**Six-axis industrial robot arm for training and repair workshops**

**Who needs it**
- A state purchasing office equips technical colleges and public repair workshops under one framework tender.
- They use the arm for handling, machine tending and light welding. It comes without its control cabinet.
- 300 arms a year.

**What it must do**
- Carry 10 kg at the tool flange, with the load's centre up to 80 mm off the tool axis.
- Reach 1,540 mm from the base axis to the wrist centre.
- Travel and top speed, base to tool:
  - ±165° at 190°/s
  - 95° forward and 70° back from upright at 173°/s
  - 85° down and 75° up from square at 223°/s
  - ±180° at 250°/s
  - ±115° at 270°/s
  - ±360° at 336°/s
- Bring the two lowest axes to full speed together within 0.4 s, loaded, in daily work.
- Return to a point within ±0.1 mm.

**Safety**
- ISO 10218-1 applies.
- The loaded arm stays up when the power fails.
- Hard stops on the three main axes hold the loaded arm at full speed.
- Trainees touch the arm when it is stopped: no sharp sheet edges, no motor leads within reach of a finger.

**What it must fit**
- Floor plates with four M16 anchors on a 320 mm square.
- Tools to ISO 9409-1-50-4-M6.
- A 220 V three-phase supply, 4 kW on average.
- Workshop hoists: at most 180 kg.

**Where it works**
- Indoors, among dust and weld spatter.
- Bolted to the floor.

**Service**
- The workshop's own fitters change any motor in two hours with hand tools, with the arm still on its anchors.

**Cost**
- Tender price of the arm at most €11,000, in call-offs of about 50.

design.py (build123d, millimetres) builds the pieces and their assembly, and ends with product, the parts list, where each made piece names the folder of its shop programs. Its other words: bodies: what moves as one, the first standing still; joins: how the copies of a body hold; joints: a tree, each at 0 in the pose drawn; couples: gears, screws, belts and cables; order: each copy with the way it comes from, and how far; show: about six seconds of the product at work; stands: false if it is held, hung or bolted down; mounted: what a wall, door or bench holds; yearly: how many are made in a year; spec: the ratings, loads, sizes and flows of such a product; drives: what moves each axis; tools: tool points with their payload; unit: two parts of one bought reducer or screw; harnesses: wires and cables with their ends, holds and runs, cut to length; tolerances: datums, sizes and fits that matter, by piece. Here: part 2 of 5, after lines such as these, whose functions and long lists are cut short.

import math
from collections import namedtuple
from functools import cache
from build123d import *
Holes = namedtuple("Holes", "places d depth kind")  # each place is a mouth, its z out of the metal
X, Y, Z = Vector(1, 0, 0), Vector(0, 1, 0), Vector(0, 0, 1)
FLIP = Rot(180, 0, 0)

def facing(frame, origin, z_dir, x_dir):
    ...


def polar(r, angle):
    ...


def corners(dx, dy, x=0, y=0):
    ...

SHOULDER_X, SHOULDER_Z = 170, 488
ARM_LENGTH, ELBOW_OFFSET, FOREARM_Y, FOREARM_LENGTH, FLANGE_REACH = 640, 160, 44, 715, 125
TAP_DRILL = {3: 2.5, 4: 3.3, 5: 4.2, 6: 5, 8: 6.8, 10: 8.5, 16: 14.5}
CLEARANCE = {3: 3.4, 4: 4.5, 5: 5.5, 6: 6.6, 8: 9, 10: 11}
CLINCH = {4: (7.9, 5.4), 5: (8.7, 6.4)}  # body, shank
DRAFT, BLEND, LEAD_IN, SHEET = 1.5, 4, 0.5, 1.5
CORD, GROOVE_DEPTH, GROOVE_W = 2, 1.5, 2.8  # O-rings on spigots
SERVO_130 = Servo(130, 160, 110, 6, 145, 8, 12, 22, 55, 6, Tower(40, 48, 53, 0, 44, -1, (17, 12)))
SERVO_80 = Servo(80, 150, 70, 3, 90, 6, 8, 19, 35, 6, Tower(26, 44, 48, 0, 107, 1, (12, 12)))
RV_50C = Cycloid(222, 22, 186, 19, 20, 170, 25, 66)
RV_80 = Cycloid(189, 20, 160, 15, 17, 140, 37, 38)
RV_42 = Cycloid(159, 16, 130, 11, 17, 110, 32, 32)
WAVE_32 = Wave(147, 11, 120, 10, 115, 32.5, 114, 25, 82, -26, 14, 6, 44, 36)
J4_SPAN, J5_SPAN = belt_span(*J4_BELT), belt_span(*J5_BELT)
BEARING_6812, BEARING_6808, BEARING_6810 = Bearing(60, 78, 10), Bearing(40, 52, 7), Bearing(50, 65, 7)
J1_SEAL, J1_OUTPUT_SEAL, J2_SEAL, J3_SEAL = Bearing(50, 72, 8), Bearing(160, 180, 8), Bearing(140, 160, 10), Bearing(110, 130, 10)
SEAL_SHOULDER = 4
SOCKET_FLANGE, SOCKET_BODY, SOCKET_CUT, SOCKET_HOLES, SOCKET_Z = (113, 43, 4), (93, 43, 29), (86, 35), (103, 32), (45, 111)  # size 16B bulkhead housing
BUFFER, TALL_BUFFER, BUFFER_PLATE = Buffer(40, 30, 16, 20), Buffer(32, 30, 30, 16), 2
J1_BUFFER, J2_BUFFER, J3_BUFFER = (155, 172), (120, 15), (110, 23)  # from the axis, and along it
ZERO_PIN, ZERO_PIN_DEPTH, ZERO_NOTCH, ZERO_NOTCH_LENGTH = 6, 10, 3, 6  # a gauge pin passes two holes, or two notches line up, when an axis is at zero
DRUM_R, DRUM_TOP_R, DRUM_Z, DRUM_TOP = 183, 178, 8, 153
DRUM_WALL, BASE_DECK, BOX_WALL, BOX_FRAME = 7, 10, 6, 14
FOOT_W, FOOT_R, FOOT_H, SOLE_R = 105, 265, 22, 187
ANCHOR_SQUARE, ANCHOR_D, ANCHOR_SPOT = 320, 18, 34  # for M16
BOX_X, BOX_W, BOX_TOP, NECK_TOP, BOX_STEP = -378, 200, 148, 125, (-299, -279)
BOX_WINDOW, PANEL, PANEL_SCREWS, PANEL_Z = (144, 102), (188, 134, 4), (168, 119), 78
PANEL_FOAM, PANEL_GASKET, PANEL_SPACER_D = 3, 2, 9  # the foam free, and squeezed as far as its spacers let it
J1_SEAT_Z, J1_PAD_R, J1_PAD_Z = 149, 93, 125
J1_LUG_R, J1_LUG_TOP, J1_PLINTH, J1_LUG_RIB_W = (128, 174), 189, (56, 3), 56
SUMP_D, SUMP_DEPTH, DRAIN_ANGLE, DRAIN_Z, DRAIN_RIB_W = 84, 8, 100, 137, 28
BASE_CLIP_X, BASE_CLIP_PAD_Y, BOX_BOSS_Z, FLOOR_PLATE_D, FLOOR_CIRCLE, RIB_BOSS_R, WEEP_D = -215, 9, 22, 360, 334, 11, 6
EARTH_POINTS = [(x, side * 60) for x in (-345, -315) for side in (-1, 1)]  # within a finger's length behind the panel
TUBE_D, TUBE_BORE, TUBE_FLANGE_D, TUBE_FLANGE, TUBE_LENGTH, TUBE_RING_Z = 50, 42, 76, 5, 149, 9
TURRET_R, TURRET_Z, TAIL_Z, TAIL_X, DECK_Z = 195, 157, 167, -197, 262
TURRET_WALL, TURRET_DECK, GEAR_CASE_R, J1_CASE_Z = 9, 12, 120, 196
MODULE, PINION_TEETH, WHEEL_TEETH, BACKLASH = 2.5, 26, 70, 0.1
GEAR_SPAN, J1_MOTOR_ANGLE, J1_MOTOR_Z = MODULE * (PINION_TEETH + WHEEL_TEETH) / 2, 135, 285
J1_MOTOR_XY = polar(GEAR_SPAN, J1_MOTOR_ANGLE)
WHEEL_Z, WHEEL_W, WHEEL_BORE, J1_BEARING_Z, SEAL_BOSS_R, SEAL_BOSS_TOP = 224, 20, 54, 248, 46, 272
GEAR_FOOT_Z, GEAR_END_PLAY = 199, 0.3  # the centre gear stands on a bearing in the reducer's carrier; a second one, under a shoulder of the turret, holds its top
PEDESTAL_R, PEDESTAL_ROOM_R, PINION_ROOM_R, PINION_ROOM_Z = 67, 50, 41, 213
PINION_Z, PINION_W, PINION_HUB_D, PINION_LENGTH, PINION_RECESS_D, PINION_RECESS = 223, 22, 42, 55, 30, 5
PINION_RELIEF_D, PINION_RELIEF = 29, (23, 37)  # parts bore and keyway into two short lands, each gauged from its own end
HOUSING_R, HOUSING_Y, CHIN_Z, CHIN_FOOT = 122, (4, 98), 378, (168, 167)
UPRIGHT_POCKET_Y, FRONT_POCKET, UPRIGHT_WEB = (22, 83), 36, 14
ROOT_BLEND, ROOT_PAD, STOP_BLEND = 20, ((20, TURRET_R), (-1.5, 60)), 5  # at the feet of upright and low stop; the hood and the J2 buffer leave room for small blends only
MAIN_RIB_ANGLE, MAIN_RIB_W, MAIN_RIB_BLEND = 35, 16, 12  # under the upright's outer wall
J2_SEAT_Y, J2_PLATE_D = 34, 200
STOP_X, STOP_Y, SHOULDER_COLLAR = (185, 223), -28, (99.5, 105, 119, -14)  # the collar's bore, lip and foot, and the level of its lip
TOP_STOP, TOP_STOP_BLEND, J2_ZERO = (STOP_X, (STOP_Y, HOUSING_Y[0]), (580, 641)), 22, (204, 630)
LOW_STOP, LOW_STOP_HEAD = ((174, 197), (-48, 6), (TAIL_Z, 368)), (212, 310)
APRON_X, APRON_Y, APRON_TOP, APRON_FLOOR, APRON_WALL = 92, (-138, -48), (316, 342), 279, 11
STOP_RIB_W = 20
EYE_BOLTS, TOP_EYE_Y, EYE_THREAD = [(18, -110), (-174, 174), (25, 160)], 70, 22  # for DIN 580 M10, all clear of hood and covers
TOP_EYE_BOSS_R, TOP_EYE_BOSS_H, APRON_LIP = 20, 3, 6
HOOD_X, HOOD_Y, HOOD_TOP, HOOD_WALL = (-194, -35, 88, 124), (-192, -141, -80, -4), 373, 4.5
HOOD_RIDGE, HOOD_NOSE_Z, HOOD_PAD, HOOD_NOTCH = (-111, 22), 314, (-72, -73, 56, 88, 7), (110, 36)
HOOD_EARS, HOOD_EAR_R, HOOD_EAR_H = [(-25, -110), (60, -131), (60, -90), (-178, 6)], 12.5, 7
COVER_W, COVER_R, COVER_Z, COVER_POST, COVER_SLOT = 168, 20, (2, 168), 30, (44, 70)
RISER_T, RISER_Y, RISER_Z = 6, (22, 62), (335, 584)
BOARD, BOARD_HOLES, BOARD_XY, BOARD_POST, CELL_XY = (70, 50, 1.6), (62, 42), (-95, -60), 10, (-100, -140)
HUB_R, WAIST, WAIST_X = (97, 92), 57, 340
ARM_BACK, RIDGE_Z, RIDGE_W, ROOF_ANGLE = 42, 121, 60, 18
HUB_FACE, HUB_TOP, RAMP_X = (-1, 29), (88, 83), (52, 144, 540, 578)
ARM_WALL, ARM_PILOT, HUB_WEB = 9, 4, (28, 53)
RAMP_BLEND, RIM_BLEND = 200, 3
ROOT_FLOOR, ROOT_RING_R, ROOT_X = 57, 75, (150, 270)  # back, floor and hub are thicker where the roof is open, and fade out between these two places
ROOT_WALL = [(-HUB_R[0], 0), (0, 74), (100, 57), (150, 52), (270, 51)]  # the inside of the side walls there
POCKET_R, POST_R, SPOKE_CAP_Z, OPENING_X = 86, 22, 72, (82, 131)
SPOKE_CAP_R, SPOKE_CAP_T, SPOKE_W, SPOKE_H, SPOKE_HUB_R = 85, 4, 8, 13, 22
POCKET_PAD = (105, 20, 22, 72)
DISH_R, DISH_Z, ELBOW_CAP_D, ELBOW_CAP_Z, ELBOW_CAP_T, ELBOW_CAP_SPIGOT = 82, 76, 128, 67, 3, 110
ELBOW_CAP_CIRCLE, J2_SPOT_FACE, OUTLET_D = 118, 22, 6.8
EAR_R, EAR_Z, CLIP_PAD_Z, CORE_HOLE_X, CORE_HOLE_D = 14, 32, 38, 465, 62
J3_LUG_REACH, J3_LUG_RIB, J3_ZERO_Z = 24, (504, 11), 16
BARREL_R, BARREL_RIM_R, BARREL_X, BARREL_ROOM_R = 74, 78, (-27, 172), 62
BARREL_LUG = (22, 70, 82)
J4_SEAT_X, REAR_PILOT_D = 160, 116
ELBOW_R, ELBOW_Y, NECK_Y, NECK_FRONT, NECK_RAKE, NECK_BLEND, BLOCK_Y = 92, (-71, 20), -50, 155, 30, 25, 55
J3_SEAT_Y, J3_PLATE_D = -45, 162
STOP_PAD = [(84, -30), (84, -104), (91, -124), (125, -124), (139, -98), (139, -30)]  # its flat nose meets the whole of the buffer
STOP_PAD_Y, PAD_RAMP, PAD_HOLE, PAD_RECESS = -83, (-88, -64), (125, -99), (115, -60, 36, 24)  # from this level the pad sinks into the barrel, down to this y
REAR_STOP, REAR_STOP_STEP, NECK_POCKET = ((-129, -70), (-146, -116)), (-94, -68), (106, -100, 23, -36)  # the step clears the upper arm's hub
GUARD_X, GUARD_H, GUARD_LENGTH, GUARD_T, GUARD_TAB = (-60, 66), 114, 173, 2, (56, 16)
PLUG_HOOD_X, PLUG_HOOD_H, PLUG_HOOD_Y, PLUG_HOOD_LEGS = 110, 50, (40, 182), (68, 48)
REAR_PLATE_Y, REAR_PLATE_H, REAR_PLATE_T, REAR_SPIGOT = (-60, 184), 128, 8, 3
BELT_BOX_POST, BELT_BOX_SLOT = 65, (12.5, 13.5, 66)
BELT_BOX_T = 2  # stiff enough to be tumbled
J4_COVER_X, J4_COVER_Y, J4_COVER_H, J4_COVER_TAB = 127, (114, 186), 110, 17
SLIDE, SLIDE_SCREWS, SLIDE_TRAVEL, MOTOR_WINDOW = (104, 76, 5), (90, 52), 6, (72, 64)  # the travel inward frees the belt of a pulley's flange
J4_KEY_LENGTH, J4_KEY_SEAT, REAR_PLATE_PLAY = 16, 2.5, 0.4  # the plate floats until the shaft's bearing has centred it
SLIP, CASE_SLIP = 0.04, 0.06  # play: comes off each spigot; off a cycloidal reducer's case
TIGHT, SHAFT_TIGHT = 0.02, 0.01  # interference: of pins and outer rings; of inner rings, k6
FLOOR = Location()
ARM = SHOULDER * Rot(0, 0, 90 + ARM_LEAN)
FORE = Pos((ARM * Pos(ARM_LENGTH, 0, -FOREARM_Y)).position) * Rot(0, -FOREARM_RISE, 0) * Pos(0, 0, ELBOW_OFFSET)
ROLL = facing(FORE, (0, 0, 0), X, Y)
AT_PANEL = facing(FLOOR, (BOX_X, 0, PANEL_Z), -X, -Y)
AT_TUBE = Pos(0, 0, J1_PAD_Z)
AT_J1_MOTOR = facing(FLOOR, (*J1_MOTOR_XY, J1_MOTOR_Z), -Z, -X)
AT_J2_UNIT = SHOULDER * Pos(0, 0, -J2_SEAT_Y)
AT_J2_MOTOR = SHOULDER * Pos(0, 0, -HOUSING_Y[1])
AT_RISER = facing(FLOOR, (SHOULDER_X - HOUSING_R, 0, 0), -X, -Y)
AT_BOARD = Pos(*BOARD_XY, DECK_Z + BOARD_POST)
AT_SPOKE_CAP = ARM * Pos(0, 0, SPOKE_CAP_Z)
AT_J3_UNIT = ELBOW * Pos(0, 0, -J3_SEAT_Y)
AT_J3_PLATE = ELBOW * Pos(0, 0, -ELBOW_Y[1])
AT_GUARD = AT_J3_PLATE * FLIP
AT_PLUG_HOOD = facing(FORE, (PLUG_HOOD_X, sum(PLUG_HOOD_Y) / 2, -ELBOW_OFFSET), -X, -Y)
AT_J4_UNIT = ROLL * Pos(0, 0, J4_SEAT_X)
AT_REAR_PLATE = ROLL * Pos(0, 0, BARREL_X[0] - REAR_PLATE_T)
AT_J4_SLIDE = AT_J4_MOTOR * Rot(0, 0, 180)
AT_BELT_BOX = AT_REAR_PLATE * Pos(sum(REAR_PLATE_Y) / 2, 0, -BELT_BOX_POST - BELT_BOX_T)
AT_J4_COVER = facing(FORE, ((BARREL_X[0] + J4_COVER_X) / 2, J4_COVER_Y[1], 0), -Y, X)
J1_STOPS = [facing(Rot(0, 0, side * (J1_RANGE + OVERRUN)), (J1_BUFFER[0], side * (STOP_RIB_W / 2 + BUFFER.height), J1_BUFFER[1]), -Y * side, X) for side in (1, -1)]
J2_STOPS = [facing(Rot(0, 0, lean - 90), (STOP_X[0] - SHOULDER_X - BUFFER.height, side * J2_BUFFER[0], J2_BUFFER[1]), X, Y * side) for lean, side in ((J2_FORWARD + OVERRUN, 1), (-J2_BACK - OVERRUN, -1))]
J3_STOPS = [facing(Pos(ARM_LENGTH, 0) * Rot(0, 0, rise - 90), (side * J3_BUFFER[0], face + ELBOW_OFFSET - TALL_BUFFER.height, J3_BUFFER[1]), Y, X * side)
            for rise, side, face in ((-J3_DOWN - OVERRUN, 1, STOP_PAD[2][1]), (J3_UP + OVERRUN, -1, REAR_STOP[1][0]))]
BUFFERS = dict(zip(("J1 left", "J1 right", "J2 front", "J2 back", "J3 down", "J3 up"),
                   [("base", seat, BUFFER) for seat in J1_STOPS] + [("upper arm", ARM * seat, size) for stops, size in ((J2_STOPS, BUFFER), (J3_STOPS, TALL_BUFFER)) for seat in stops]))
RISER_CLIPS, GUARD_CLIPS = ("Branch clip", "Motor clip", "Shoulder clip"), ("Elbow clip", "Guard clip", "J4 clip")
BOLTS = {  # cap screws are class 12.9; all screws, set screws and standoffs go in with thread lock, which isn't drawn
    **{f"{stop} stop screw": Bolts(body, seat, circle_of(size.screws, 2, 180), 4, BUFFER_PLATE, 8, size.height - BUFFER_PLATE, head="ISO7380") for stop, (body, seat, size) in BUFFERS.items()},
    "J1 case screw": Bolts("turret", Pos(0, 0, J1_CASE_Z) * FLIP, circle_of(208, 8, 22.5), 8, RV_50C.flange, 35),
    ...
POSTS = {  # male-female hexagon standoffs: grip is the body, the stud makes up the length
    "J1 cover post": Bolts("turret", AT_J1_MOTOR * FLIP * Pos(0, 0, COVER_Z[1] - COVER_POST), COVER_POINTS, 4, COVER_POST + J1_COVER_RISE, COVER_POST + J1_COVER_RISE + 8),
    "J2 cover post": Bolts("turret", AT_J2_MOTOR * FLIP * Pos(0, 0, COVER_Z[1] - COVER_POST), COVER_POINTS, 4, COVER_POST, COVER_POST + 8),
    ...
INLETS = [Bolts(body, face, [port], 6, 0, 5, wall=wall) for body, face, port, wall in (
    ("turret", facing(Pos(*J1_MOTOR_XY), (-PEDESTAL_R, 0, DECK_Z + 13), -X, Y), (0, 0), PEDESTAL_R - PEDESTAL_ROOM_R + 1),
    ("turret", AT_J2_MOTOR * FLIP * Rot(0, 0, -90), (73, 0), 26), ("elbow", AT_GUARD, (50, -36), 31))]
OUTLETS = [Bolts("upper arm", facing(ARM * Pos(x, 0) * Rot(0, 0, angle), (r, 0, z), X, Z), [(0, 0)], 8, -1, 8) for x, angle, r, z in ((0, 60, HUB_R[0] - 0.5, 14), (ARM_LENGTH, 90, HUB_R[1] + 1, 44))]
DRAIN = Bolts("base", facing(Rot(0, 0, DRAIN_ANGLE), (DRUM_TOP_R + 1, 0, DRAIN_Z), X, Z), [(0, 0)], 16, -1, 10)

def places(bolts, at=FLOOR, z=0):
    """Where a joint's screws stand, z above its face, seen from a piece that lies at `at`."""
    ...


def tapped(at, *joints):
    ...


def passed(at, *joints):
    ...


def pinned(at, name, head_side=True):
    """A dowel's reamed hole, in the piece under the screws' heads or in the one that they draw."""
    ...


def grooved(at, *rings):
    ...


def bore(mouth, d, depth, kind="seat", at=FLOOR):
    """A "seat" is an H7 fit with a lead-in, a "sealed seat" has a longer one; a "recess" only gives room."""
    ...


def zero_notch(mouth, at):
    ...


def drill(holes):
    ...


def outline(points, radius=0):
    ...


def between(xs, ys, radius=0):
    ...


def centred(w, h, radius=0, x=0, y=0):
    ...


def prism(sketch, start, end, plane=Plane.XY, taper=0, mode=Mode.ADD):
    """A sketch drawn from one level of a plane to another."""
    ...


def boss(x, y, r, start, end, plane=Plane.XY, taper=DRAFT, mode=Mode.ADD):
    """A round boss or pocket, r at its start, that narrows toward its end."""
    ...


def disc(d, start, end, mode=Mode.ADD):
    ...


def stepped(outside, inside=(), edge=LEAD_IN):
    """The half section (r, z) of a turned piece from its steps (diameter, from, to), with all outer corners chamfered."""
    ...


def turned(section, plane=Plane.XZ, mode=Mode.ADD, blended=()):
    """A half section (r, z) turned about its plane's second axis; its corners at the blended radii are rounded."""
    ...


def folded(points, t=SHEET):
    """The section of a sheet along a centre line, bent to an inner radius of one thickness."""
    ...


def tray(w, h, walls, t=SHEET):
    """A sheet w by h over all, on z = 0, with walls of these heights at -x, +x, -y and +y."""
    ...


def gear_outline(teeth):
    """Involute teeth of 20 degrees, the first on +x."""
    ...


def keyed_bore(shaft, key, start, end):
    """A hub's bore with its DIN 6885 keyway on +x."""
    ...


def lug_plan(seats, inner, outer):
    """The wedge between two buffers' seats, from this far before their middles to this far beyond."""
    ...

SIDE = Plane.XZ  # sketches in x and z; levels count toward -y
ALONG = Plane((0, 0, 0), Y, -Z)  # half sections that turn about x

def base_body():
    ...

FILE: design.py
@cache
def base_room():
    roof, side = DRUM_TOP - BASE_DECK, BOX_W / 2 - BOX_WALL - 2
    with BuildPart() as room:
        turned([(0, DRUM_Z), (DRUM_R - DRUM_WALL, DRUM_Z), (DRUM_TOP_R - DRUM_WALL, roof - 5), (DRUM_TOP_R - DRUM_WALL - 5, roof), (J1_PAD_R + 12, roof), (J1_PAD_R, J1_PAD_Z), (0, J1_PAD_Z)])
        for angle in range(45, 360, 90):
            prism(Rot(0, 0, angle) * between((FLOOR_CIRCLE / 2 - RIB_BOSS_R, DRUM_R + 10), (-RIB_BOSS_R, RIB_BOSS_R), 8), roof, DRUM_Z, taper=1, mode=Mode.SUBTRACT)
        for angle, width in ((180, J1_LUG_RIB_W), (DRAIN_ANGLE, DRAIN_RIB_W)):
            prism(Rot(0, 0, angle) * between((0, DRUM_R), (-width / 2, width / 2)), roof, J1_PAD_Z, taper=3, mode=Mode.SUBTRACT)
        low, high, neck = DRUM_Z + BOX_WALL, BOX_TOP - BOX_WALL, NECK_TOP - BOX_WALL
        with BuildPart():
            prism(outline([(BOX_X + BOX_FRAME, low), (-DRUM_R / 2, low), (-DRUM_R / 2, neck), (BOX_STEP[1] - 3, neck), (BOX_STEP[0] - 3, high), (BOX_X + BOX_FRAME, high)], 3), -side, side, SIDE)
            disc(2 * (DRUM_TOP_R - DRUM_WALL - 4), 0, DRUM_TOP, Mode.SUBTRACT)
            for x, y in EARTH_POINTS:
                boss(x, y, RIB_BOSS_R - 2, low, BOX_BOSS_Z, mode=Mode.SUBTRACT)
            prism(centred(20, 40, 6, BASE_CLIP_X, BASE_CLIP_PAD_Y), low, BOX_BOSS_Z, taper=DRAFT, mode=Mode.SUBTRACT)
        prism(centred(*BOX_WINDOW, 8, 0, PANEL_Z), BOX_X, BOX_X + BOX_FRAME, Plane.YZ)
    return room.part


ANCHORS = [Pos(x, y, FOOT_H) for x, y in corners(ANCHOR_SQUARE, ANCHOR_SQUARE)]
J1_ZERO_Z = J1_LUG_TOP - 9
BASE_HOLES = (bore(Pos(0, 0, DRUM_TOP), J1_OUTPUT_SEAL.bore, DRUM_TOP - J1_SEAT_Z) + bore(Pos(0, 0, J1_SEAT_Z), SUMP_D, SUMP_DEPTH, "recess")
              + [h for mouth in (AT_TUBE * FLIP, Pos(0, 0, J1_SEAT_Z - SUMP_DEPTH)) for h in bore(mouth, TUBE_D, J1_SEAT_Z - SUMP_DEPTH - J1_PAD_Z)]
              + [Holes(ANCHORS, ANCHOR_D, FOOT_H, "through"), Holes(ANCHORS, ANCHOR_SPOT, 2, "recess")]
              + passed(FLOOR, "J1 carrier screw") + pinned(FLOOR, "J1 dowel") + grooved(FLOOR, "J1 output O-ring")
              + tapped(FLOOR, "Centre tube screw", "Earth screw", BOLTS["Base clip screw"]._replace(wall=BOX_BOSS_Z - DRUM_Z), "Floor plate screw", "Panel screw", "J1 left stop screw", "J1 right stop screw", DRAIN)
              + bore(DRAIN.face, TAP_DRILL[DRAIN.m], DRUM_TOP_R + 7 - SUMP_D / 2, "blind")
              + bore(facing(FLOOR, (lug_plan(J1_STOPS, 0, J1_LUG_R[1] - J1_BUFFER[0])[1][0], 0, J1_ZERO_Z), -X, Y), ZERO_PIN, ZERO_PIN_DEPTH, "gauge"))


def casting(body, room, holes):
    with BuildPart() as part:
        add(body)
        add(room, mode=Mode.SUBTRACT)
        drill(holes)
    return part.part


def plate(sketch, t, holes=(), windows=()):
    with BuildPart() as part:
        prism(sketch, 0, t)
        for window in windows:
            prism(window, 0, t, mode=Mode.SUBTRACT)
        drill(holes)
    return part.part


def round_piece(section, holes=()):
    with BuildPart() as part:
        turned(section)
        drill(holes)
    return part.part


def make_base():
    return casting(base_body(), base_room(), BASE_HOLES)


def make_floor_plate():
    return round_piece(stepped([(FLOOR_PLATE_D, 0, SHEET)], edge=0), passed(BOLTS["Floor plate screw"].face, "Floor plate screw") + bore(FLIP, WEEP_D, SHEET, "through"))


AT_PANEL_PLATE = AT_PANEL * Pos(0, 0, PANEL_GASKET)
PANEL_THREADS = tapped(AT_PANEL_PLATE, "Socket screw", "Panel earth screw")


def make_connector_panel():
    return plate(centred(*PANEL[:2], 6), PANEL[2], passed(AT_PANEL_PLATE, "Panel screw") + PANEL_THREADS, [centred(*SOCKET_CUT, 2, 0, z - PANEL_Z) for z in SOCKET_Z])


def make_panel_gasket():
    return plate(centred(*PANEL[:2], 6), PANEL_FOAM, [Holes(places(BOLTS["Panel screw"], AT_PANEL, PANEL_FOAM), PANEL_SPACER_D, PANEL_FOAM, "through")], [centred(*BOX_WINDOW, 8)])


TUBE_SECTION = stepped([(TUBE_FLANGE_D, -TUBE_FLANGE, 0), (TUBE_D - SLIP, 0, TUBE_LENGTH)], [(TUBE_BORE, -TUBE_FLANGE, TUBE_LENGTH)], 1)
TUBE_HOLES = passed(AT_TUBE, "Centre tube screw")


def ring_groove(d, z):
    turned(corners(2 * GROOVE_DEPTH, GROOVE_W, d / 2, z), mode=Mode.SUBTRACT)


def make_centre_tube():
    with BuildPart() as tube:
        turned(TUBE_SECTION)
        ring_groove(TUBE_D, TUBE_RING_Z)
        drill(TUBE_HOLES)
    return tube.part


# ================================================================ turret
def turret_plan(inset=0):
    r = TURRET_R - inset
    with BuildSketch() as plan:
        with BuildLine():
            ThreePointArc((0, -r), (r, 0), (0, r))
            Polyline((0, r), (TAIL_X + inset, r), (TAIL_X + inset, -r), (0, -r))
        make_face()
        fillet(plan.vertices().group_by(Axis.X)[0], 8)
    return plan.sketch


def chin_x(z):
    """The upright's raked front."""
    return CHIN_FOOT[0] + (SHOULDER_X + HOUSING_R - CHIN_FOOT[0]) * (z - CHIN_FOOT[1]) / (CHIN_Z - CHIN_FOOT[1])


def shoulder_stops():
    """The two lugs that meet the J2 buffers, and the blended collar that ties them together round the arm's hub."""
    (hole, lip, foot, level), wall, (head_x, head_z) = SHOULDER_COLLAR, HOUSING_Y[0], LOW_STOP_HEAD
    (xs, ys, zs), crown = LOW_STOP, SHOULDER_Z + HOUSING_R - 3
    with BuildPart() as stops:
        with BuildSketch(Plane((SHOULDER_X, 0, SHOULDER_Z))):
            with BuildLine():
                Polyline((foot, wall), (foot, wall + 2), (hole - 1, wall + 2), (hole - 1, level), (lip, level))
                RadiusArc((lip, level), (foot, wall), wall - level + 2)
            make_face()
        revolve(axis=Axis((SHOULDER_X, 0, SHOULDER_Z), Y))
        split(bisect_by=Plane.YZ.offset(STOP_X[0]))
        with BuildSketch(Plane.YZ.offset(STOP_X[0])):
            with BuildLine():
                root, top = TOP_STOP[2]
                toe, heel = (wall + TOP_STOP_BLEND, crown - 2), (wall, crown + TOP_STOP_BLEND - 6)
                Polyline(toe, (toe[0], root), (STOP_Y, root), (STOP_Y, top), (wall, top), heel)
                RadiusArc(toe, heel, TOP_STOP_BLEND + 4)
            make_face()
        extrude(amount=STOP_X[1] - STOP_X[0])
        prism(between(xs, ys, 4), zs[0], APRON_TOP[1])
        with BuildPart():  # the post's back is blended into apron and upright, its top into the head
            prism(between((xs[0] - ROOT_BLEND, STOP_X[0]), (ys[0], wall)), DECK_Z, APRON_TOP[1] + STOP_BLEND)
            prism(between((APRON_X, xs[0]), (ys[0], wall + 0.5), ROOT_BLEND), DECK_Z, zs[1], mode=Mode.SUBTRACT)
            prism(between((APRON_X, STOP_X[0]), (APRON_TOP[1], zs[1]), STOP_BLEND), -ys[0], -wall, SIDE, mode=Mode.SUBTRACT)
        with BuildPart() as head:
            prism(outline([(STOP_X[0], DECK_Z), (xs[1] - 1, DECK_Z), (head_x, head_z), (head_x, zs[1]), (STOP_X[0], zs[1])]), -ys[0], -ys[1], SIDE)
            fillet([e for e in head.edges().group_by(Axis.Y)[0] if e.center().X > xs[1] + BLEND], BLEND)
        prism(between((STOP_X[0], head_x), (zs[1], SHOULDER_Z)), -STOP_Y, -ys[1], SIDE)
        boss(SHOULDER_X, SHOULDER_Z, hole, -ys[0], -HOUSING_Y[1], SIDE, 0, Mode.SUBTRACT)
    return stops.part


def wall_root(level, plan):
    """The blend round the upright's foot, down to this level and within this plan."""
    top = level + ROOT_BLEND + BLEND
    with BuildPart() as root:
        prism(between((SHOULDER_X - HOUSING_R, SHOULDER_X + HOUSING_R), HOUSING_Y, BLEND), level, top)
        disc(4 * TURRET_R, TAIL_Z, level)
        fillet(root.faces().filter_by(Axis.Z).sort_by(Axis.Z)[1].inner_wires()[0].edges(), ROOT_BLEND)
        prism(between((-TURRET_R, HOUSING_Y[0] - 1), (level, SHOULDER_Z), BLEND), 0, TURRET_R, Plane.YZ, mode=Mode.SUBTRACT)  # room for the hood
        prism(plan, DECK_Z, top, taper=DRAFT, mode=Mode.INTERSECT)
    return root.part


def upright_roots():
    """The inner wall runs out on a pad level with the seal's boss, the outer one on the deck."""
    with BuildSketch() as pad:
        Circle(SEAL_BOSS_R)
        add(between(*ROOT_PAD))
        fillet([v for v in pad.vertices() if v.X < TURRET_R], BLEND)
    inner, outer = wall_root(SEAL_BOSS_TOP, pad.sketch), wall_root(DECK_Z, between((0, TURRET_R), (sum(UPRIGHT_POCKET_Y) / 2, TURRET_R)))
    with BuildPart() as roots:
        add([inner, outer])
        boss(0, 0, TURRET_R - 2, DECK_Z, APRON_TOP[1], taper=1, mode=Mode.INTERSECT)
    return roots.part


@cache
def turret_body():
    rear, front, stops, roots = SHOULDER_X - HOUSING_R, SHOULDER_X + HOUSING_R, shoulder_stops(), upright_roots()
    with BuildPart() as turret:
        with BuildSketch(SIDE.offset(-HOUSING_Y[1])):
            with BuildLine():
                Polyline((rear, SHOULDER_Z), (rear, TAIL_Z), CHIN_FOOT, (front, CHIN_Z), (front, SHOULDER_Z))
                CenterArc((SHOULDER_X, SHOULDER_Z), HOUSING_R, 0, 180)
            make_face()
        extrude(amount=HOUSING_Y[1] - HOUSING_Y[0])
        fillet([e for e in turret.edges().filter_by(Axis.Y, reverse=True) if e.center().Z > TAIL_Z + 1], BLEND)
        add(roots)
        lip, sill, web, (inner, outer) = CHIN_Z - 4, DECK_Z - 50, FRONT_POCKET + UPRIGHT_WEB, UPRIGHT_POCKET_Y
        pocket = [(chin_x(sill) - FRONT_POCKET, sill), (chin_x(sill) + 12, sill - 12), (chin_x(lip) + 12, lip), (front - UPRIGHT_WEB, lip), (front - UPRIGHT_WEB, lip + 40), (chin_x(lip) - FRONT_POCKET, lip + 40), (chin_x(lip) - FRONT_POCKET, lip)]
        prism(outline(pocket, 4), -inner, -outer, SIDE, mode=Mode.SUBTRACT)
        with BuildPart(mode=Mode.SUBTRACT):  # the rear pocket, its floor blended into both walls
            prism(outline([(0, DECK_Z), (chin_x(DECK_Z) - web, DECK_Z), (chin_x(lip) - web, lip), (chin_x(lip) - web, lip + 55), (0, lip + 55)], 4), -inner, -outer, SIDE)
            prism(outline([(inner, SEAL_BOSS_TOP), (outer, DECK_Z), (outer, SHOULDER_Z), (inner, SHOULDER_Z)], ROOT_BLEND), 0, front, Plane.YZ, mode=Mode.INTERSECT)
        boss(SHOULDER_X, SHOULDER_Z, HOUSING_R - 1, -UPRIGHT_POCKET_Y[0], -UPRIGHT_POCKET_Y[1], SIDE, 0)
        prism(turret_plan(), TAIL_Z, DECK_Z, taper=1)
        boss(0, 0, TURRET_R - 1, TAIL_Z, TURRET_Z)
        with BuildPart():  # the apron, with its open pocket
            (near, far), (low, high), wall = APRON_Y, APRON_TOP, APRON_WALL
            prism(outline([(near, DECK_Z), (far, DECK_Z), (far, high), ((near + far) / 2, low + 8), (near, low)]), APRON_X, TURRET_R, Plane.YZ)
            prism(outline([(near + 6, APRON_FLOOR), (far - 2 * wall, APRON_FLOOR), (far - wall, high - wall - 4), ((near + far) / 2, low + 8 - wall), (near + 6, low - wall)], 3), APRON_X + wall, TURRET_R, Plane.YZ, mode=Mode.SUBTRACT)
            with BuildSketch(mode=Mode.PRIVATE) as rim:  # its rim is blended into the low stop
                Circle(TURRET_R - 2)
                add(between((0, front), (far + 1, 0)))
                fillet(rim.vertices().group_by(Axis.Y)[0].sort_by(Axis.X)[0], 2 * STOP_BLEND)
            prism(rim.sketch, DECK_Z, high, taper=1, mode=Mode.INTERSECT)
        with BuildPart():  # a raked lip stands out beside the pocket
            prism(outline([(far - 2.4 * wall, DECK_Z), (far - 1.4 * wall, DECK_Z), (far - 3, high - wall), (far - wall - 2, high - wall)], 2), APRON_X + wall, TURRET_R + APRON_LIP, Plane.YZ)
            boss(0, 0, TURRET_R - 2 + APRON_LIP, DECK_Z, high, taper=1, mode=Mode.INTERSECT)
        add(stops)
        boss(SHOULDER_X, TOP_EYE_Y, TOP_EYE_BOSS_R, SHOULDER_Z + HOUSING_R - 5, SHOULDER_Z + HOUSING_R + TOP_EYE_BOSS_H, taper=15)
        boss(0, 0, SEAL_BOSS_R, DECK_Z, SEAL_BOSS_TOP)
        boss(*J1_MOTOR_XY, PEDESTAL_R, DECK_Z, J1_MOTOR_Z)
        for place in places(BOLTS["J1 motor screw"]):
            boss(place.position.X, place.position.Y, RIB_BOSS_R + 2, DECK_Z, J1_MOTOR_Z)
    return turret.part


@cache
def turret_room():
    roof = DECK_Z - TURRET_DECK
    with BuildPart() as room:
        prism(turret_plan(TURRET_WALL), TAIL_Z, roof, taper=DRAFT)
        fillet(room.edges().group_by(Axis.Z)[-1], BLEND)
        boss(0, 0, TURRET_R - 1, roof, TAIL_Z, taper=0, mode=Mode.SUBTRACT)
        with BuildPart() as drum:
            boss(0, 0, TURRET_R - 1 - TURRET_WALL, TURRET_Z, roof)
            fillet(drum.edges().sort_by(Axis.Z)[-1], BLEND)
        with BuildPart(mode=Mode.SUBTRACT) as case:  # the gear case, blended into the two ribs that carry the upright
            boss(0, 0, GEAR_CASE_R, roof, J1_CASE_Z)
            prism(Rot(0, 0, MAIN_RIB_ANGLE) * between((GEAR_CASE_R - 5, TURRET_R - 3), (-MAIN_RIB_W / 2, MAIN_RIB_W / 2)), roof, J1_CASE_Z, taper=DRAFT)
            prism(between((GEAR_CASE_R - 5, TURRET_R), (-STOP_RIB_W / 2 - 7, STOP_RIB_W / 2 + 7)), roof, J1_CASE_Z, taper=DRAFT)
            fillet([e for e in case.edges(Select.NEW) if J1_CASE_Z + 1 < e.center().Z < roof - 1], MAIN_RIB_BLEND)
        boss(*J1_MOTOR_XY, PINION_ROOM_R + TURRET_WALL + 1, roof, PINION_ROOM_Z - TURRET_WALL, mode=Mode.SUBTRACT)
        prism(between((GEAR_CASE_R - 3, TURRET_R), (-STOP_RIB_W / 2 - 2, STOP_RIB_W / 2 + 2)), roof, TURRET_Z + 2, taper=DRAFT, mode=Mode.SUBTRACT)  # meets the J1 buffers
        for angle in (90, 180, 235, 290):
            prism(Rot(0, 0, angle) * between((GEAR_CASE_R - 5, TURRET_R - 3), (-5, 5)), roof, J1_CASE_Z + 8, taper=DRAFT, mode=Mode.SUBTRACT)
        for x, y in HOOD_EARS:
            boss(x, y, RIB_BOSS_R, roof, roof - TURRET_DECK, mode=Mode.SUBTRACT)
        for x, y in EYE_BOLTS:
            boss(x, y, RIB_BOSS_R + 5, roof, DECK_Z - EYE_THREAD, mode=Mode.SUBTRACT)
        boss(*J1_MOTOR_XY, PEDESTAL_ROOM_R, J1_MOTOR_Z, DECK_Z)
        boss(*J1_MOTOR_XY, PINION_ROOM_R, DECK_Z, PINION_ROOM_Z)
    return room.part


def sealed_seat(unit, u, wall, at=FLOOR):
    """A cycloidal reducer's seat; its shaft seal goes in first, down to a shoulder."""
    depth = wall - SEAL_SHOULDER
    return bore(unit * FLIP, u.pilot, depth, "sealed seat", at) + bore(unit * Pos(0, 0, depth) * FLIP, u.pilot - 2 * SEAL_SHOULDER, SEAL_SHOULDER, "through", at)


AT_TOP_EYE = Pos(SHOULDER_X, TOP_EYE_Y, SHOULDER_Z + HOUSING_R + TOP_EYE_BOSS_H)
J1_SHOULDER_Z = J1_BEARING_Z + BEARING_6812.width + GEAR_END_PLAY
J1_SEAL_TOP = J1_BEARING_Z + BEARING_6812.width + 2 + J1_SEAL.width
TURRET_HOLES = (bore(Pos(0, 0, J1_CASE_Z) * FLIP, RV_50C.pilot, J1_BEARING_Z - J1_CASE_Z, "sealed seat") + bore(Pos(0, 0, J1_BEARING_Z) * FLIP, BEARING_6812.od, J1_SHOULDER_Z - J1_BEARING_Z)
                + bore(Pos(0, 0, J1_SHOULDER_Z) * FLIP, J1_SEAL.od, J1_SEAL_TOP - J1_SHOULDER_Z) + bore(Pos(0, 0, J1_SEAL_TOP) * FLIP, TUBE_D + 4, SEAL_BOSS_TOP - J1_SEAL_TOP, "recess")
                + bore(AT_J1_MOTOR * FLIP, SERVO_130.pilot, SERVO_130.boss + 1) + grooved(FLOOR, "J1 motor O-ring")
                + bore(AT_J2_MOTOR * FLIP, J2_PLATE_D + 2, HOUSING_Y[1] - J2_SEAT_Y, "recess") + sealed_seat(AT_J2_UNIT, RV_80, J2_SEAT_Y - HOUSING_Y[0])
                + bore(AT_TOP_EYE, 26, 1, "recess") + bore(facing(FLOOR, (J2_ZERO[0], HOUSING_Y[0], J2_ZERO[1]), Y, X), ZERO_PIN, HOUSING_Y[0] - STOP_Y, "ream")
                + [Holes([Pos(x, y, DECK_Z) for x, y in EYE_BOLTS[1:]], 10, EYE_THREAD, "through tap")] + bore(Pos(*EYE_BOLTS[0], DECK_Z), 10, EYE_THREAD, "tap") + bore(AT_TOP_EYE, 10, EYE_THREAD + TOP_EYE_BOSS_H, "through tap")
                + bore(facing(FLOOR, (TAIL_X, 0, J1_ZERO_Z), -X, Y), ZERO_PIN, TURRET_WALL + 5, "ream")
                + tapped(FLOOR, "J1 case screw", "J1 motor screw", "J2 case screw", "Hood screw", "Riser screw", "Board post", "Deck clip screw", "Battery clip screw", INLETS[0]))


def make_turret():
    return casting(turret_body(), turret_room(), TURRET_HOLES)


def hood_form(inset):
    (rear, bay, inner, nose), (near, slot, finger, far) = HOOD_X, HOOD_Y
    plan = [(rear + inset, near + inset), (nose - inset, near + inset), (nose - inset, slot - inset), (bay - inset, slot - inset), (bay - inset, finger + inset), (inner - inset, finger + inset), (inner - inset, far - inset), (rear + inset, far - inset)]
    top, (x, y, w, h, rise) = HOOD_TOP - inset, HOOD_PAD
    with BuildPart() as form:
        prism(outline(plan, 8), DECK_Z, top, taper=DRAFT)
        prism(outline([(rear - 1, DECK_Z + 6 - inset), (rear + inset, DECK_Z + 6 - inset / 2), (HOOD_RIDGE[0] + inset / 2, top), (rear - 1, top)]), 0, -near, SIDE, mode=Mode.SUBTRACT)
        prism(outline([(HOOD_RIDGE[1] - inset / 3, top), (nose, HOOD_NOSE_Z - 1.2 * inset), (nose, top)]), -near, -(slot + finger) / 2, SIDE, mode=Mode.SUBTRACT)
        fillet([e for face in form.faces() if face.normal_at().Z > 0.3 for e in face.edges()], BLEND - inset / 3)
        prism(centred(w - 2 * inset, h - 2 * inset, 6, x, y), top, top + rise, taper=5)
    return form.part


@cache
def hood_body():
    form = hood_form(0)
    with BuildPart() as hood:
        add(form)
        for x, y in HOOD_EARS:
            boss(x, y, HOOD_EAR_R, DECK_Z, DECK_Z + HOOD_EAR_H)
    return hood.part


@cache
def hood_room():
    form = hood_form(HOOD_WALL)
    with BuildPart() as room:
        add(form)
        prism(between((0, HOOD_WALL + 5), HOOD_Y[:2]), HOOD_TOP, DECK_Z, taper=1, mode=Mode.SUBTRACT)  # shuts off the overhanging nose
        prism(centred(*HOOD_NOTCH, 8, 0, HOOD_Y[3]), DECK_Z, HOOD_TOP)  # the harness rises here
    return room.part


HOOD_HOLES = passed(FLOOR, "Hood screw")


def make_turret_hood():
    return casting(hood_body(), hood_room(), HOOD_HOLES)


PINION_SECTION = stepped([(MODULE * (PINION_TEETH + 2), 0, PINION_W), (PINION_HUB_D, PINION_W, PINION_LENGTH)], [(PINION_RECESS_D, 0, PINION_RECESS), (SERVO_130.shaft, PINION_RECESS, PINION_LENGTH)])


def make_j1_pinion():
    with BuildPart() as pinion:
        prism(gear_outline(PINION_TEETH), 0, PINION_W)
        disc(PINION_HUB_D + 2, PINION_W, PINION_LENGTH)
        turned([(r + 0.02 * (r > PINION_HUB_D / 2), z) for r, z in PINION_SECTION], mode=Mode.INTERSECT)
        keyed_bore(SERVO_130.shaft, SERVO_130.key, PINION_RECESS, PINION_LENGTH)
        disc(PINION_RELIEF_D, *PINION_RELIEF, Mode.SUBTRACT)
    return pinion.part


def motor_plate_section(unit, servo, d, length):
    """A cup that centres the motor on the reducer's tail; the motor's face is z = 0."""
    socket = length - unit.tail - 1
    return stepped([(d, 0, length)], [(servo.pilot, 0, socket), (unit.pilot, socket, length)], 1)


J2_PLATE_SECTION = motor_plate_section(RV_80, SERVO_130, J2_PLATE_D, HOUSING_Y[1] - J2_SEAT_Y - RV_80.flange)
J2_PLATE_HOLES = passed(AT_J2_MOTOR, "J2 case screw") + tapped(AT_J2_MOTOR, "J2 motor screw", INLETS[1]) + grooved(AT_J2_MOTOR, "J2 motor O-ring")
J3_PLATE_SECTION = motor_plate_section(RV_42, SERVO_80, J3_PLATE_D, ELBOW_Y[1] - J3_SEAT_Y - RV_42.flange)
J3_PLATE_HOLES = passed(AT_J3_PLATE, "J3 case screw") + tapped(AT_J3_PLATE, "J3 motor screw", "Guard screw", INLETS[2]) + grooved(AT_J3_PLATE, "J3 motor O-ring")


def make_j2_motor_plate():
    return round_piece(J2_PLATE_SECTION, J2_PLATE_HOLES)


def make_j3_motor_plate():
    return round_piece(J3_PLATE_SECTION, J3_PLATE_HOLES)


def make_motor_cover():
    with BuildPart() as cover:
        prism(centred(COVER_W, COVER_W, COVER_R), *COVER_Z)
        prism(centred(COVER_W - 2 * SHEET, COVER_W - 2 * SHEET, COVER_R - SHEET), *COVER_Z, mode=Mode.SUBTRACT)
        prism(centred(COVER_SLOT[0], 2 * COVER_SLOT[1], 3), 0, COVER_W, SIDE, mode=Mode.SUBTRACT)  # passes the motor's terminal tower
        prism(between((-0.1, 0.1), COVER_Z), 0, COVER_W, SIDE, mode=Mode.SUBTRACT)  # welded seam
    return cover.part


def make_motor_cover_lid():
    return plate(centred(COVER_W, COVER_W, COVER_R), SHEET, passed(BOLTS["J1 cover screw"].face, "J1 cover screw"))


RISER_THREADS = tapped(AT_RISER, "Trunk post", *[BOLTS[f"{name} screw"]._replace(wall=RISER_T) for name in RISER_CLIPS])


def make_cable_riser():
    return plate(between((-RISER_Y[1], -RISER_Y[0]), RISER_Z, 8), RISER_T, passed(AT_RISER, "Riser screw") + RISER_THREADS)


def make_battery_board():
    return plate(centred(*BOARD[:2]), BOARD[2], [Holes(places(BOLTS["Board screw"], AT_BOARD, BOARD[2]), 3.2, BOARD[2], "through")])

# ================================================================ upper arm
def arm_plan(inset):
    """Two hubs and two hollow flanks between them."""
    (x0, y0), (x1, y1) = polar(HUB_R[0] - inset, 77), polar(HUB_R[1] - inset, 103)
    x1 += ARM_LENGTH
    with BuildSketch() as plan:
        with BuildLine():
            ThreePointArc((x0, y0), (inset - HUB_R[0], 0), (x0, -y0))
            ThreePointArc((x0, -y0), (WAIST_X, inset - WAIST), (x1, -y1))
            ThreePointArc((x1, -y1), (ARM_LENGTH + HUB_R[1] - inset, 0), (x1, y1))
            ThreePointArc((x1, y1), (WAIST_X, WAIST - inset), (x0, y0))
        make_face()
    return plan.sketch


def arm_roof(inset):
    top, half = RIDGE_Z - inset, HUB_R[0] + 3
    eaves = top - (half - RIDGE_W / 2) * math.tan(math.radians(ROOF_ANGLE))
    return outline([(-half, 0), (half, 0), (half, eaves), (RIDGE_W / 2, top), (-RIDGE_W / 2, top), (-half, eaves)])


J3_LUG, ARM_ZERO = lug_plan(J3_STOPS, TALL_BUFFER.length / 2, J3_LUG_REACH), (J2_ZERO[1] - SHOULDER_Z, SHOULDER_X - J2_ZERO[0])
ARM_PAD_SCREWS = [BOLTS[name]._replace(wall=ARM_BACK + ARM_WALL - CLIP_PAD_Z) for name in ("Lower arm clip screw", "Upper arm clip screw", "Arm earth screw")]  # low pads that the wall can feed, tapped through
ARM_PADS = [tuple(places(screw, ARM)[0].position)[:2] for screw in ARM_PAD_SCREWS]


@cache
def arm_body():
    start, end = -HUB_R[0] - 5, ARM_LENGTH + HUB_R[1] + 5
    with BuildPart() as arm:
        prism(arm_plan(-1), ARM_BACK, RIDGE_Z + 1, taper=1)
        prism(arm_roof(0), start, end, Plane.YZ, mode=Mode.INTERSECT)
        fillet([e for e in arm.edges() if e.center().Z > ARM_BACK + 1 and e.length > WAIST_X and e.geom_type != GeomType.LINE], BLEND)
        side = [(start, 0), (end, 0), (end, HUB_TOP[1]), (RAMP_X[3], HUB_TOP[1]), (RAMP_X[2] - 1, RIDGE_Z + 1), (RAMP_X[1] + 2, RIDGE_Z + 1), (RAMP_X[0], HUB_TOP[0]), (start, HUB_TOP[0])]
        with BuildSketch(mode=Mode.PRIVATE) as ramps:
            add(outline(side))
            fillet([v for v in ramps.vertices() if round(v.X) == RAMP_X[0]], RAMP_BLEND)
        prism(ramps.sketch, -2 * HUB_R[0], 2 * HUB_R[0], SIDE, mode=Mode.INTERSECT)
        fillet([e for e in arm.edges().filter_by(GeomType.CIRCLE) if round(e.center().Z, 3) == HUB_TOP[0]], RIM_BLEND)
        with BuildPart():  # the root's deeper back
            prism(arm_plan(-1), ARM_BACK, EAR_Z, taper=DRAFT)
            prism(outline([(start, ARM_BACK), (start, EAR_Z), (ROOT_X[0], EAR_Z), (ROOT_X[1], ARM_BACK)]), -2 * HUB_R[0], 2 * HUB_R[0], SIDE, mode=Mode.INTERSECT)
        fillet([e for e in arm.edges().filter_by(GeomType.CIRCLE) if round(e.center().Z, 3) == HUB_TOP[1]], RIM_BLEND)
        with BuildPart(mode=Mode.SUBTRACT):  # the dished elbow face
            boss(ARM_LENGTH, 0, DISH_R, HUB_TOP[1], DISH_Z, taper=15)
            prism(outline([(RAMP_X[3], HUB_TOP[1]), (RAMP_X[3] + 10, HUB_TOP[1] - 10), (end, HUB_TOP[1] - 10), (end, HUB_TOP[1])]), -HUB_R[0], HUB_R[0], SIDE, mode=Mode.INTERSECT)
        for x, r, z in zip((0, ARM_LENGTH), HUB_R, HUB_FACE):
            boss(x, 0, r, ARM_BACK, z)
        lug = lug_plan(J2_STOPS, BUFFER.length, BUFFER.length / 2)
        prism(outline(lug), ARM_BACK, HUB_FACE[0])
        prism(outline([polar(HUB_R[0] - 3, 58), *lug[1:3], polar(HUB_R[0] - 3, 128), (0, 0)]), ARM_BACK, EAR_Z)  # the ear braces the J2 lug both ways
        prism(outline(J3_LUG), ARM_BACK, J3_BUFFER[1] - TALL_BUFFER.width / 2)
        prism(outline(lug_plan(J3_STOPS, J3_LUG_REACH, 0)), ARM_BACK, HUB_FACE[1])  # ties the J3 lug to its hub
        boss(CORE_HOLE_X, 0, CORE_HOLE_D / 2 + 8, ARM_BACK, CLIP_PAD_Z)
        for x, y in ARM_PADS:
            boss(x, y, EAR_R, ARM_BACK, CLIP_PAD_Z)
    return arm.part


@cache
def arm_room():
    floor = ARM_BACK + ARM_WALL
    with BuildPart() as room:
        prism(arm_plan(ARM_WALL), floor, RIDGE_Z)
        prism(arm_roof(ARM_WALL), -HUB_R[0], RAMP_X[2] - 4, Plane.YZ, mode=Mode.INTERSECT)
        with BuildPart():  # runs on under the elbow's ramp
            prism(arm_plan(ARM_WALL), floor, RIDGE_Z)
            prism(outline([(RAMP_X[2] - 4, floor), (RAMP_X[3] - 12, floor), (RAMP_X[3] - 12, HUB_TOP[1] - 2), (RAMP_X[2] + 8, RIDGE_Z - 22), (RAMP_X[2] - 4, RIDGE_Z - 22)]), -HUB_R[0], HUB_R[0], SIDE, mode=Mode.INTERSECT)
        with BuildPart():  # blunts the roof's edge at the shoulder's opening
            prism(arm_plan(ARM_WALL), floor, RIDGE_Z)
            prism(outline([(OPENING_X[0], -HUB_R[0]), (OPENING_X[1], -RIDGE_W / 2), (OPENING_X[1], RIDGE_W / 2), (OPENING_X[0], HUB_R[0])]), floor, RIDGE_Z, mode=Mode.INTERSECT)
        full, fade = ROOT_X
        prism(outline([(-HUB_R[0], floor), (fade - 40, floor), (full - 20, ROOT_FLOOR), (-HUB_R[0], ROOT_FLOOR)]), -HUB_R[0], HUB_R[0], SIDE, mode=Mode.SUBTRACT)
        for side in (-1, 1):
            prism(outline([(x, side * y) for x, y in [(-HUB_R[0], HUB_R[0]), *ROOT_WALL, (fade, HUB_R[0])]]), floor, RIDGE_Z, mode=Mode.SUBTRACT)
        disc(2 * HUB_R[0] - ARM_WALL, floor, SPOKE_CAP_Z - 2, Mode.SUBTRACT)
        disc(2 * POCKET_R, SPOKE_CAP_Z - 2, RIDGE_Z)
        boss(0, 0, ROOT_RING_R, SPOKE_CAP_Z - 2, HUB_WEB[0] + 2)
        boss(0, 0, POST_R + 2, HUB_WEB[0], SPOKE_CAP_Z, mode=Mode.SUBTRACT)
        prism(between((J3_LUG_RIB[0], ARM_LENGTH), (-2 * HUB_R[0], 2 * HUB_R[0])), floor, floor + J3_LUG_RIB[1], taper=30, mode=Mode.SUBTRACT)
        boss(*POCKET_PAD[:3], floor, POCKET_PAD[3], mode=Mode.SUBTRACT)
    return room.part


def grease_way(k, u):
    """From a reducer's planet gears, inside the O-ring, to the plug in the hub's rim."""
    mouth, r, seat = ARM.inverse() * OUTLETS[k].face, round(0.28 * u.out_d), HUB_FACE[k] + ARM_PILOT
    turn = (mouth * Pos(0, 0, r - HUB_R[k])).position
    return bore(Pos(turn.X, turn.Y, seat) * FLIP, OUTLET_D, turn.Z - seat + 2, "blind") + tapped(ARM, OUTLETS[k]) + bore(mouth, OUTLET_D, HUB_R[k] - r + 2, "blind")


ARM_HOLES = (bore(Pos(0, 0, HUB_FACE[0]) * FLIP, RV_80.out_d, ARM_PILOT) + bore(Pos(ARM_LENGTH, 0, HUB_FACE[1]) * FLIP, RV_42.out_d, ARM_PILOT)
             + bore(Pos(CORE_HOLE_X, 0, CLIP_PAD_Z) * FLIP, CORE_HOLE_D, ARM_BACK + ARM_WALL - CLIP_PAD_Z)
             + bore(Pos(ARM_LENGTH, 0, HUB_TOP[1] + 4), ELBOW_CAP_D + 1, HUB_TOP[1] + 4 - ELBOW_CAP_Z, "recess") + bore(Pos(ARM_LENGTH, 0, ELBOW_CAP_Z), ELBOW_CAP_SPIGOT, ELBOW_CAP_Z - HUB_WEB[1])
             + [Holes(places(BOLTS["J2 output screw"], ARM, BOLTS["J2 output screw"].grip + 2), J2_SPOT_FACE, 2, "counterbore")]
             + passed(ARM, "J2 output screw", "J3 output screw") + pinned(ARM, "J2 dowel") + pinned(ARM, "J3 dowel") + grooved(ARM, "J2 output O-ring", "J3 output O-ring")
             + tapped(ARM, "Spoke cap screw", "Elbow cap screw") + bore(Pos(*ARM_ZERO, EAR_Z) * FLIP, ZERO_PIN, ZERO_PIN_DEPTH, "dowel")
             + [h for k, u in enumerate((RV_80, RV_42)) for h in grease_way(k, u)]
             + bore(facing(FLOOR, (min(x for x, _ in J3_LUG) - 1, 0, J3_ZERO_Z), -X, Y), ZERO_PIN, TALL_BUFFER.length / 2 + J3_LUG_REACH + 3, "ream")
             + tapped(ARM, *ARM_PAD_SCREWS, *[f"{stop} stop screw" for stop in list(BUFFERS)[2:]]))


def make_upper_arm():
    return casting(arm_body(), arm_room(), ARM_HOLES)


SPOKE_CAP_SECTION = stepped([(2 * SPOKE_CAP_R, 0, SPOKE_H)])
SPOKE_CAP_HOLES = passed(AT_SPOKE_CAP, "Spoke cap screw")


def spoke_fields():
    """The three sunk fields between the spokes."""
    with BuildSketch() as fields:
        Circle(SPOKE_CAP_R + 12)
        Circle(SPOKE_HUB_R, mode=Mode.SUBTRACT)
        with PolarLocations(SPOKE_CAP_R, 3, 60):
            Rectangle(2 * SPOKE_CAP_R, SPOKE_W, mode=Mode.SUBTRACT)
        fillet(fields.vertices(), 8)
    return fields.sketch


def make_spoke_cap():
    with BuildPart() as cap:
        turned(SPOKE_CAP_SECTION)
        prism(spoke_fields(), SPOKE_CAP_T, SPOKE_H, mode=Mode.SUBTRACT)
        drill(SPOKE_CAP_HOLES)
    return cap.part


ELBOW_CAP_SECTION = stepped([(ELBOW_CAP_SPIGOT - 0.3, -3, 0), (ELBOW_CAP_D, 0, ELBOW_CAP_T)])
ELBOW_CAP_HOLES = passed(BOLTS["Elbow cap screw"].face, "Elbow cap screw")


def make_elbow_cap():
    return round_piece(ELBOW_CAP_SECTION, ELBOW_CAP_HOLES)


# ================================================================ elbow
def neck_z(x):
    """The neck's raked front, tangent to the J3 housing."""
    rake = math.radians(NECK_RAKE)
    return (x * math.cos(rake) - ELBOW_R) / math.sin(rake) - ELBOW_OFFSET


def neck_plan():
    toe, heel = polar(ELBOW_R, -NECK_RAKE), polar(ELBOW_R, 100)
    toe, heel = (toe[0], toe[1] - ELBOW_OFFSET), (heel[0], heel[1] - ELBOW_OFFSET)
    with BuildSketch() as plan:
        with BuildLine():
            ThreePointArc(heel, (-ELBOW_R, -ELBOW_OFFSET), toe)
            Polyline(toe, (NECK_FRONT, neck_z(NECK_FRONT)), (NECK_FRONT, -20), (heel[0], -20), heel)
        make_face()
    return plan.sketch


def neck_blend():
    """The hollow that leads the neck's outer face into the barrel, in y and z."""
    y, reach = NECK_Y - NECK_BLEND, BARREL_R + NECK_BLEND - 0.2
    z = -math.sqrt(reach**2 - y**2)
    on_barrel = Vector(y, z) * (1 - NECK_BLEND / reach)
    with BuildSketch() as blend:
        with BuildLine():
            Polyline((NECK_Y, z), (NECK_Y / 2, z), (NECK_Y / 2, on_barrel.Y), on_barrel)
            RadiusArc(on_barrel, (NECK_Y, z), NECK_BLEND)
        make_face()
    return blend.sketch


@cache
def elbow_body():
    (rear, front), (lug, lug_w, lug_top) = BARREL_X, BARREL_LUG
    with BuildPart() as elbow:
        prism(neck_plan(), 0, -NECK_Y, SIDE, 1)
        prism(neck_plan(), 0, -ELBOW_Y[1], SIDE, 1)
        boss(0, -ELBOW_OFFSET, ELBOW_R - 1.5, -NECK_Y, -ELBOW_Y[0], SIDE)
        prism(outline([(NECK_FRONT - 1, -20), (78, -20), (78, -95), (133, neck_z(134)), (NECK_FRONT - 1, neck_z(NECK_FRONT))], 4), -ELBOW_Y[1], -BLOCK_Y, SIDE, 1)
        with BuildPart() as pad:
            (knee, sunk), top = PAD_RAMP, STOP_PAD[0][1]
            prism(outline(STOP_PAD, BLEND), -NECK_Y, -STOP_PAD_Y, SIDE, 1)
            prism(outline([(STOP_PAD_Y, knee), (sunk, top), (STOP_PAD_Y, top)]), 0, NECK_FRONT, Plane.YZ, mode=Mode.SUBTRACT)
            fillet([e for face in pad.faces() if face.normal_at().Y < -0.9 for e in face.edges() if abs(e.center().Z - knee) > 0.1], BLEND / 2)
        prism(between(*REAR_STOP, BLEND), 0, -REAR_STOP_STEP[1], SIDE, 1)
        prism(between((REAR_STOP[0][0], REAR_STOP_STEP[0]), REAR_STOP[1], BLEND), 0, -STOP_PAD_Y, SIDE, 1)
        turned([(0, rear), (BARREL_RIM_R, rear), (BARREL_RIM_R, rear + 15), (BARREL_R, rear + 35), (BARREL_R, front - 26), (BARREL_RIM_R, front - 20), (BARREL_RIM_R, front), (0, front)], ALONG)
        prism(neck_blend(), polar(ELBOW_R, 100)[0] + 1.5, STOP_PAD[0][0] + 5, Plane.YZ)
        for x in (rear, front - lug):  # pads for the user's equipment
            prism(outline([(-lug_w / 2, 60), (lug_w / 2, 60), (lug_w / 2, lug_top - 1), (0, lug_top), (-lug_w / 2, lug_top - 1)], 3), x, x + lug, Plane.YZ)
        prism(centred(*PAD_RECESS[2:], 4, *PAD_RECESS[:2]), -STOP_PAD_Y + 1, -NECK_Y + 2, SIDE, 3, Mode.SUBTRACT)
        boss(*NECK_POCKET[:3], -BLOCK_Y, -NECK_POCKET[3], SIDE, 2, Mode.SUBTRACT)
    return elbow.part


@cache
def elbow_room():
    (rear, front), mouth = BARREL_X, WAVE_32.tail_d / 2 - 3
    with BuildPart() as room:
        turned([(0, rear), (mouth, rear), (mouth, rear + 14), (BARREL_ROOM_R, rear + 22), (BARREL_ROOM_R, J4_SEAT_X - 32), (mouth, J4_SEAT_X - 24), (mouth, front), (0, front)], ALONG)
    return room.part


ELBOW_HOLES = (bore(AT_GUARD, J3_PLATE_D + 2, ELBOW_Y[1] - J3_SEAT_Y, "recess", FORE) + sealed_seat(AT_J3_UNIT, RV_42, J3_SEAT_Y - ELBOW_Y[0], FORE)
               + bore(ROLL * Pos(0, 0, BARREL_X[1]), WAVE_32.od + 1, BARREL_X[1] - J4_SEAT_X, "recess", FORE) + bore(AT_J4_UNIT, WAVE_32.tail_d, 30, at=FORE)
               + bore(ROLL * Pos(0, 0, BARREL_X[0]) * FLIP, REAR_PILOT_D, 20, at=FORE)
               + [Holes([facing(FLOOR, (PAD_HOLE[0], STOP_PAD_Y, PAD_HOLE[1]), -Y, X)], 10, NECK_POCKET[3] - STOP_PAD_Y, "through tap")]
               + [Holes([facing(FLOOR, (REAR_STOP[0][0] + 17, STOP_PAD_Y, sum(REAR_STOP[1]) / 2), -Y, X)], CLEARANCE[8], -STOP_PAD_Y, "through")]  # a screw holds the casting here for milling
               + tapped(FORE, "J3 case screw", "J4 case screw", "Rear plate screw", "Plug hood post", "Elbow earth screw")
               + bore(facing(FLOOR, (0, -FOREARM_Y - J3_ZERO_Z, 1 - ELBOW_OFFSET - ELBOW_R), -Z, X), ZERO_PIN, ZERO_PIN_DEPTH, "gauge") + zero_notch(ROLL * Pos(BARREL_RIM_R, 0, BARREL_X[1]), FORE))


def make_elbow_housing():
    return casting(elbow_body(), elbow_room(), ELBOW_HOLES)


def clinch_holes(at, joint, t):
    b = (BOLTS | POSTS)[joint]
    return [Holes(places(b, at), CLINCH[b.m][1], t, "through")]


def make_j3_guard():
    t, half, (tab_w, tab) = GUARD_T, (GUARD_H - GUARD_T) / 2, GUARD_TAB
    with BuildPart() as guard:
        prism(folded([(GUARD_X[1], -half), (GUARD_X[0] + t / 2, -half), (GUARD_X[0] + t / 2, half), (GUARD_X[1], half)], t), 2.5 * t, GUARD_LENGTH)
        for side in (-1, 1):
            prism(folded([(side * half, 3 * t), (side * half, t / 2), (side * (GUARD_H / 2 - tab), t / 2)], t), -tab_w / 2, tab_w / 2, Plane.YZ)
        tower = SERVO_80.tower
        prism(centred(tower.w + 2 * t, tower.length + 2 * t, 3, 0, tower.z), 0, GUARD_X[0], Plane.YZ, mode=Mode.SUBTRACT)  # slides over the motor's tower; plugs and leads stay outside
        drill(passed(AT_GUARD, "Guard screw", "Stay screw") + [h for name in GUARD_CLIPS for h in clinch_holes(AT_GUARD, f"{name} screw", t)])
    return guard.part


PLUG_HOOD = (PLUG_HOOD_Y[1] - PLUG_HOOD_Y[0], PLUG_HOOD_H, (0, PLUG_HOOD_LEGS[0], *PLUG_HOOD_LEGS), GUARD_T)
J4_COVER = (J4_COVER_X - BARREL_X[0], J4_COVER_H, (J4_COVER_TAB, *[J4_COVER_Y[1] - J4_COVER_Y[0]] * 3))
BELT_BOX = (REAR_PLATE_Y[1] - REAR_PLATE_Y[0] + 1 + 2 * BELT_BOX_T, REAR_PLATE_H + 1 + 2 * BELT_BOX_T, [BELT_BOX_T + BELT_BOX_POST + REAR_PLATE_T - 0.5] * 4, BELT_BOX_T)


def make_j3_plug_hood():
    with BuildPart() as hood:
        tray(*PLUG_HOOD)
        drill(passed(AT_PLUG_HOOD, "Plug hood screw") + clinch_holes(AT_PLUG_HOOD, "Plug hood stay", GUARD_T))
    return hood.part


def make_j4_motor_cover():
    with BuildPart() as cover:
        tray(*J4_COVER)
        drill(clinch_holes(AT_J4_COVER, "J4 cover screw", SHEET))
    return cover.part


def make_j4_belt_box():
    y, w, deep = BELT_BOX_SLOT
    with BuildPart() as box:
        tray(*BELT_BOX)
        prism(centred(w, 2 * deep, 5, y - sum(REAR_PLATE_Y) / 2, BELT_BOX[2][0]), 0, REAR_PLATE_H, SIDE, mode=Mode.SUBTRACT)  # slides over the wrist's leads
        drill(passed(AT_BELT_BOX, "Belt box screw"))
    return box.part


REAR_PLATE_HOLES = (bore(FLIP, BEARING_6808.od - TIGHT, BEARING_6808.width) + bore(Pos(0, 0, BEARING_6808.width) * FLIP, BEARING_6808.od - 4, REAR_PLATE_T + REAR_SPIGOT - BEARING_6808.width, "recess")
                    + passed(AT_REAR_PLATE, "Rear plate screw", "J4 cover screw") + tapped(AT_REAR_PLATE, "J4 slide screw", "J4 adjuster screw", "Belt box post", "Pipe clip post"))


def rear_plate_plan():
    return between(REAR_PLATE_Y, (-REAR_PLATE_H / 2, REAR_PLATE_H / 2), 3)


def motor_window(x, inward):
    return centred(*MOTOR_WINDOW, 6, x + 2 * inward)


def make_j4_rear_plate():
    with BuildPart() as rear:
        prism(rear_plate_plan(), 0, REAR_PLATE_T)
        turned(stepped([(REAR_PILOT_D - REAR_PLATE_PLAY, 1, REAR_PLATE_T + REAR_SPIGOT)]))
        prism(motor_window(J4_SPAN, -1), 0, REAR_PLATE_T, mode=Mode.SUBTRACT)
        drill(REAR_PLATE_HOLES)
    return rear.part


SLIDE_THREADS = tapped(AT_J4_SLIDE, "J4 motor screw")
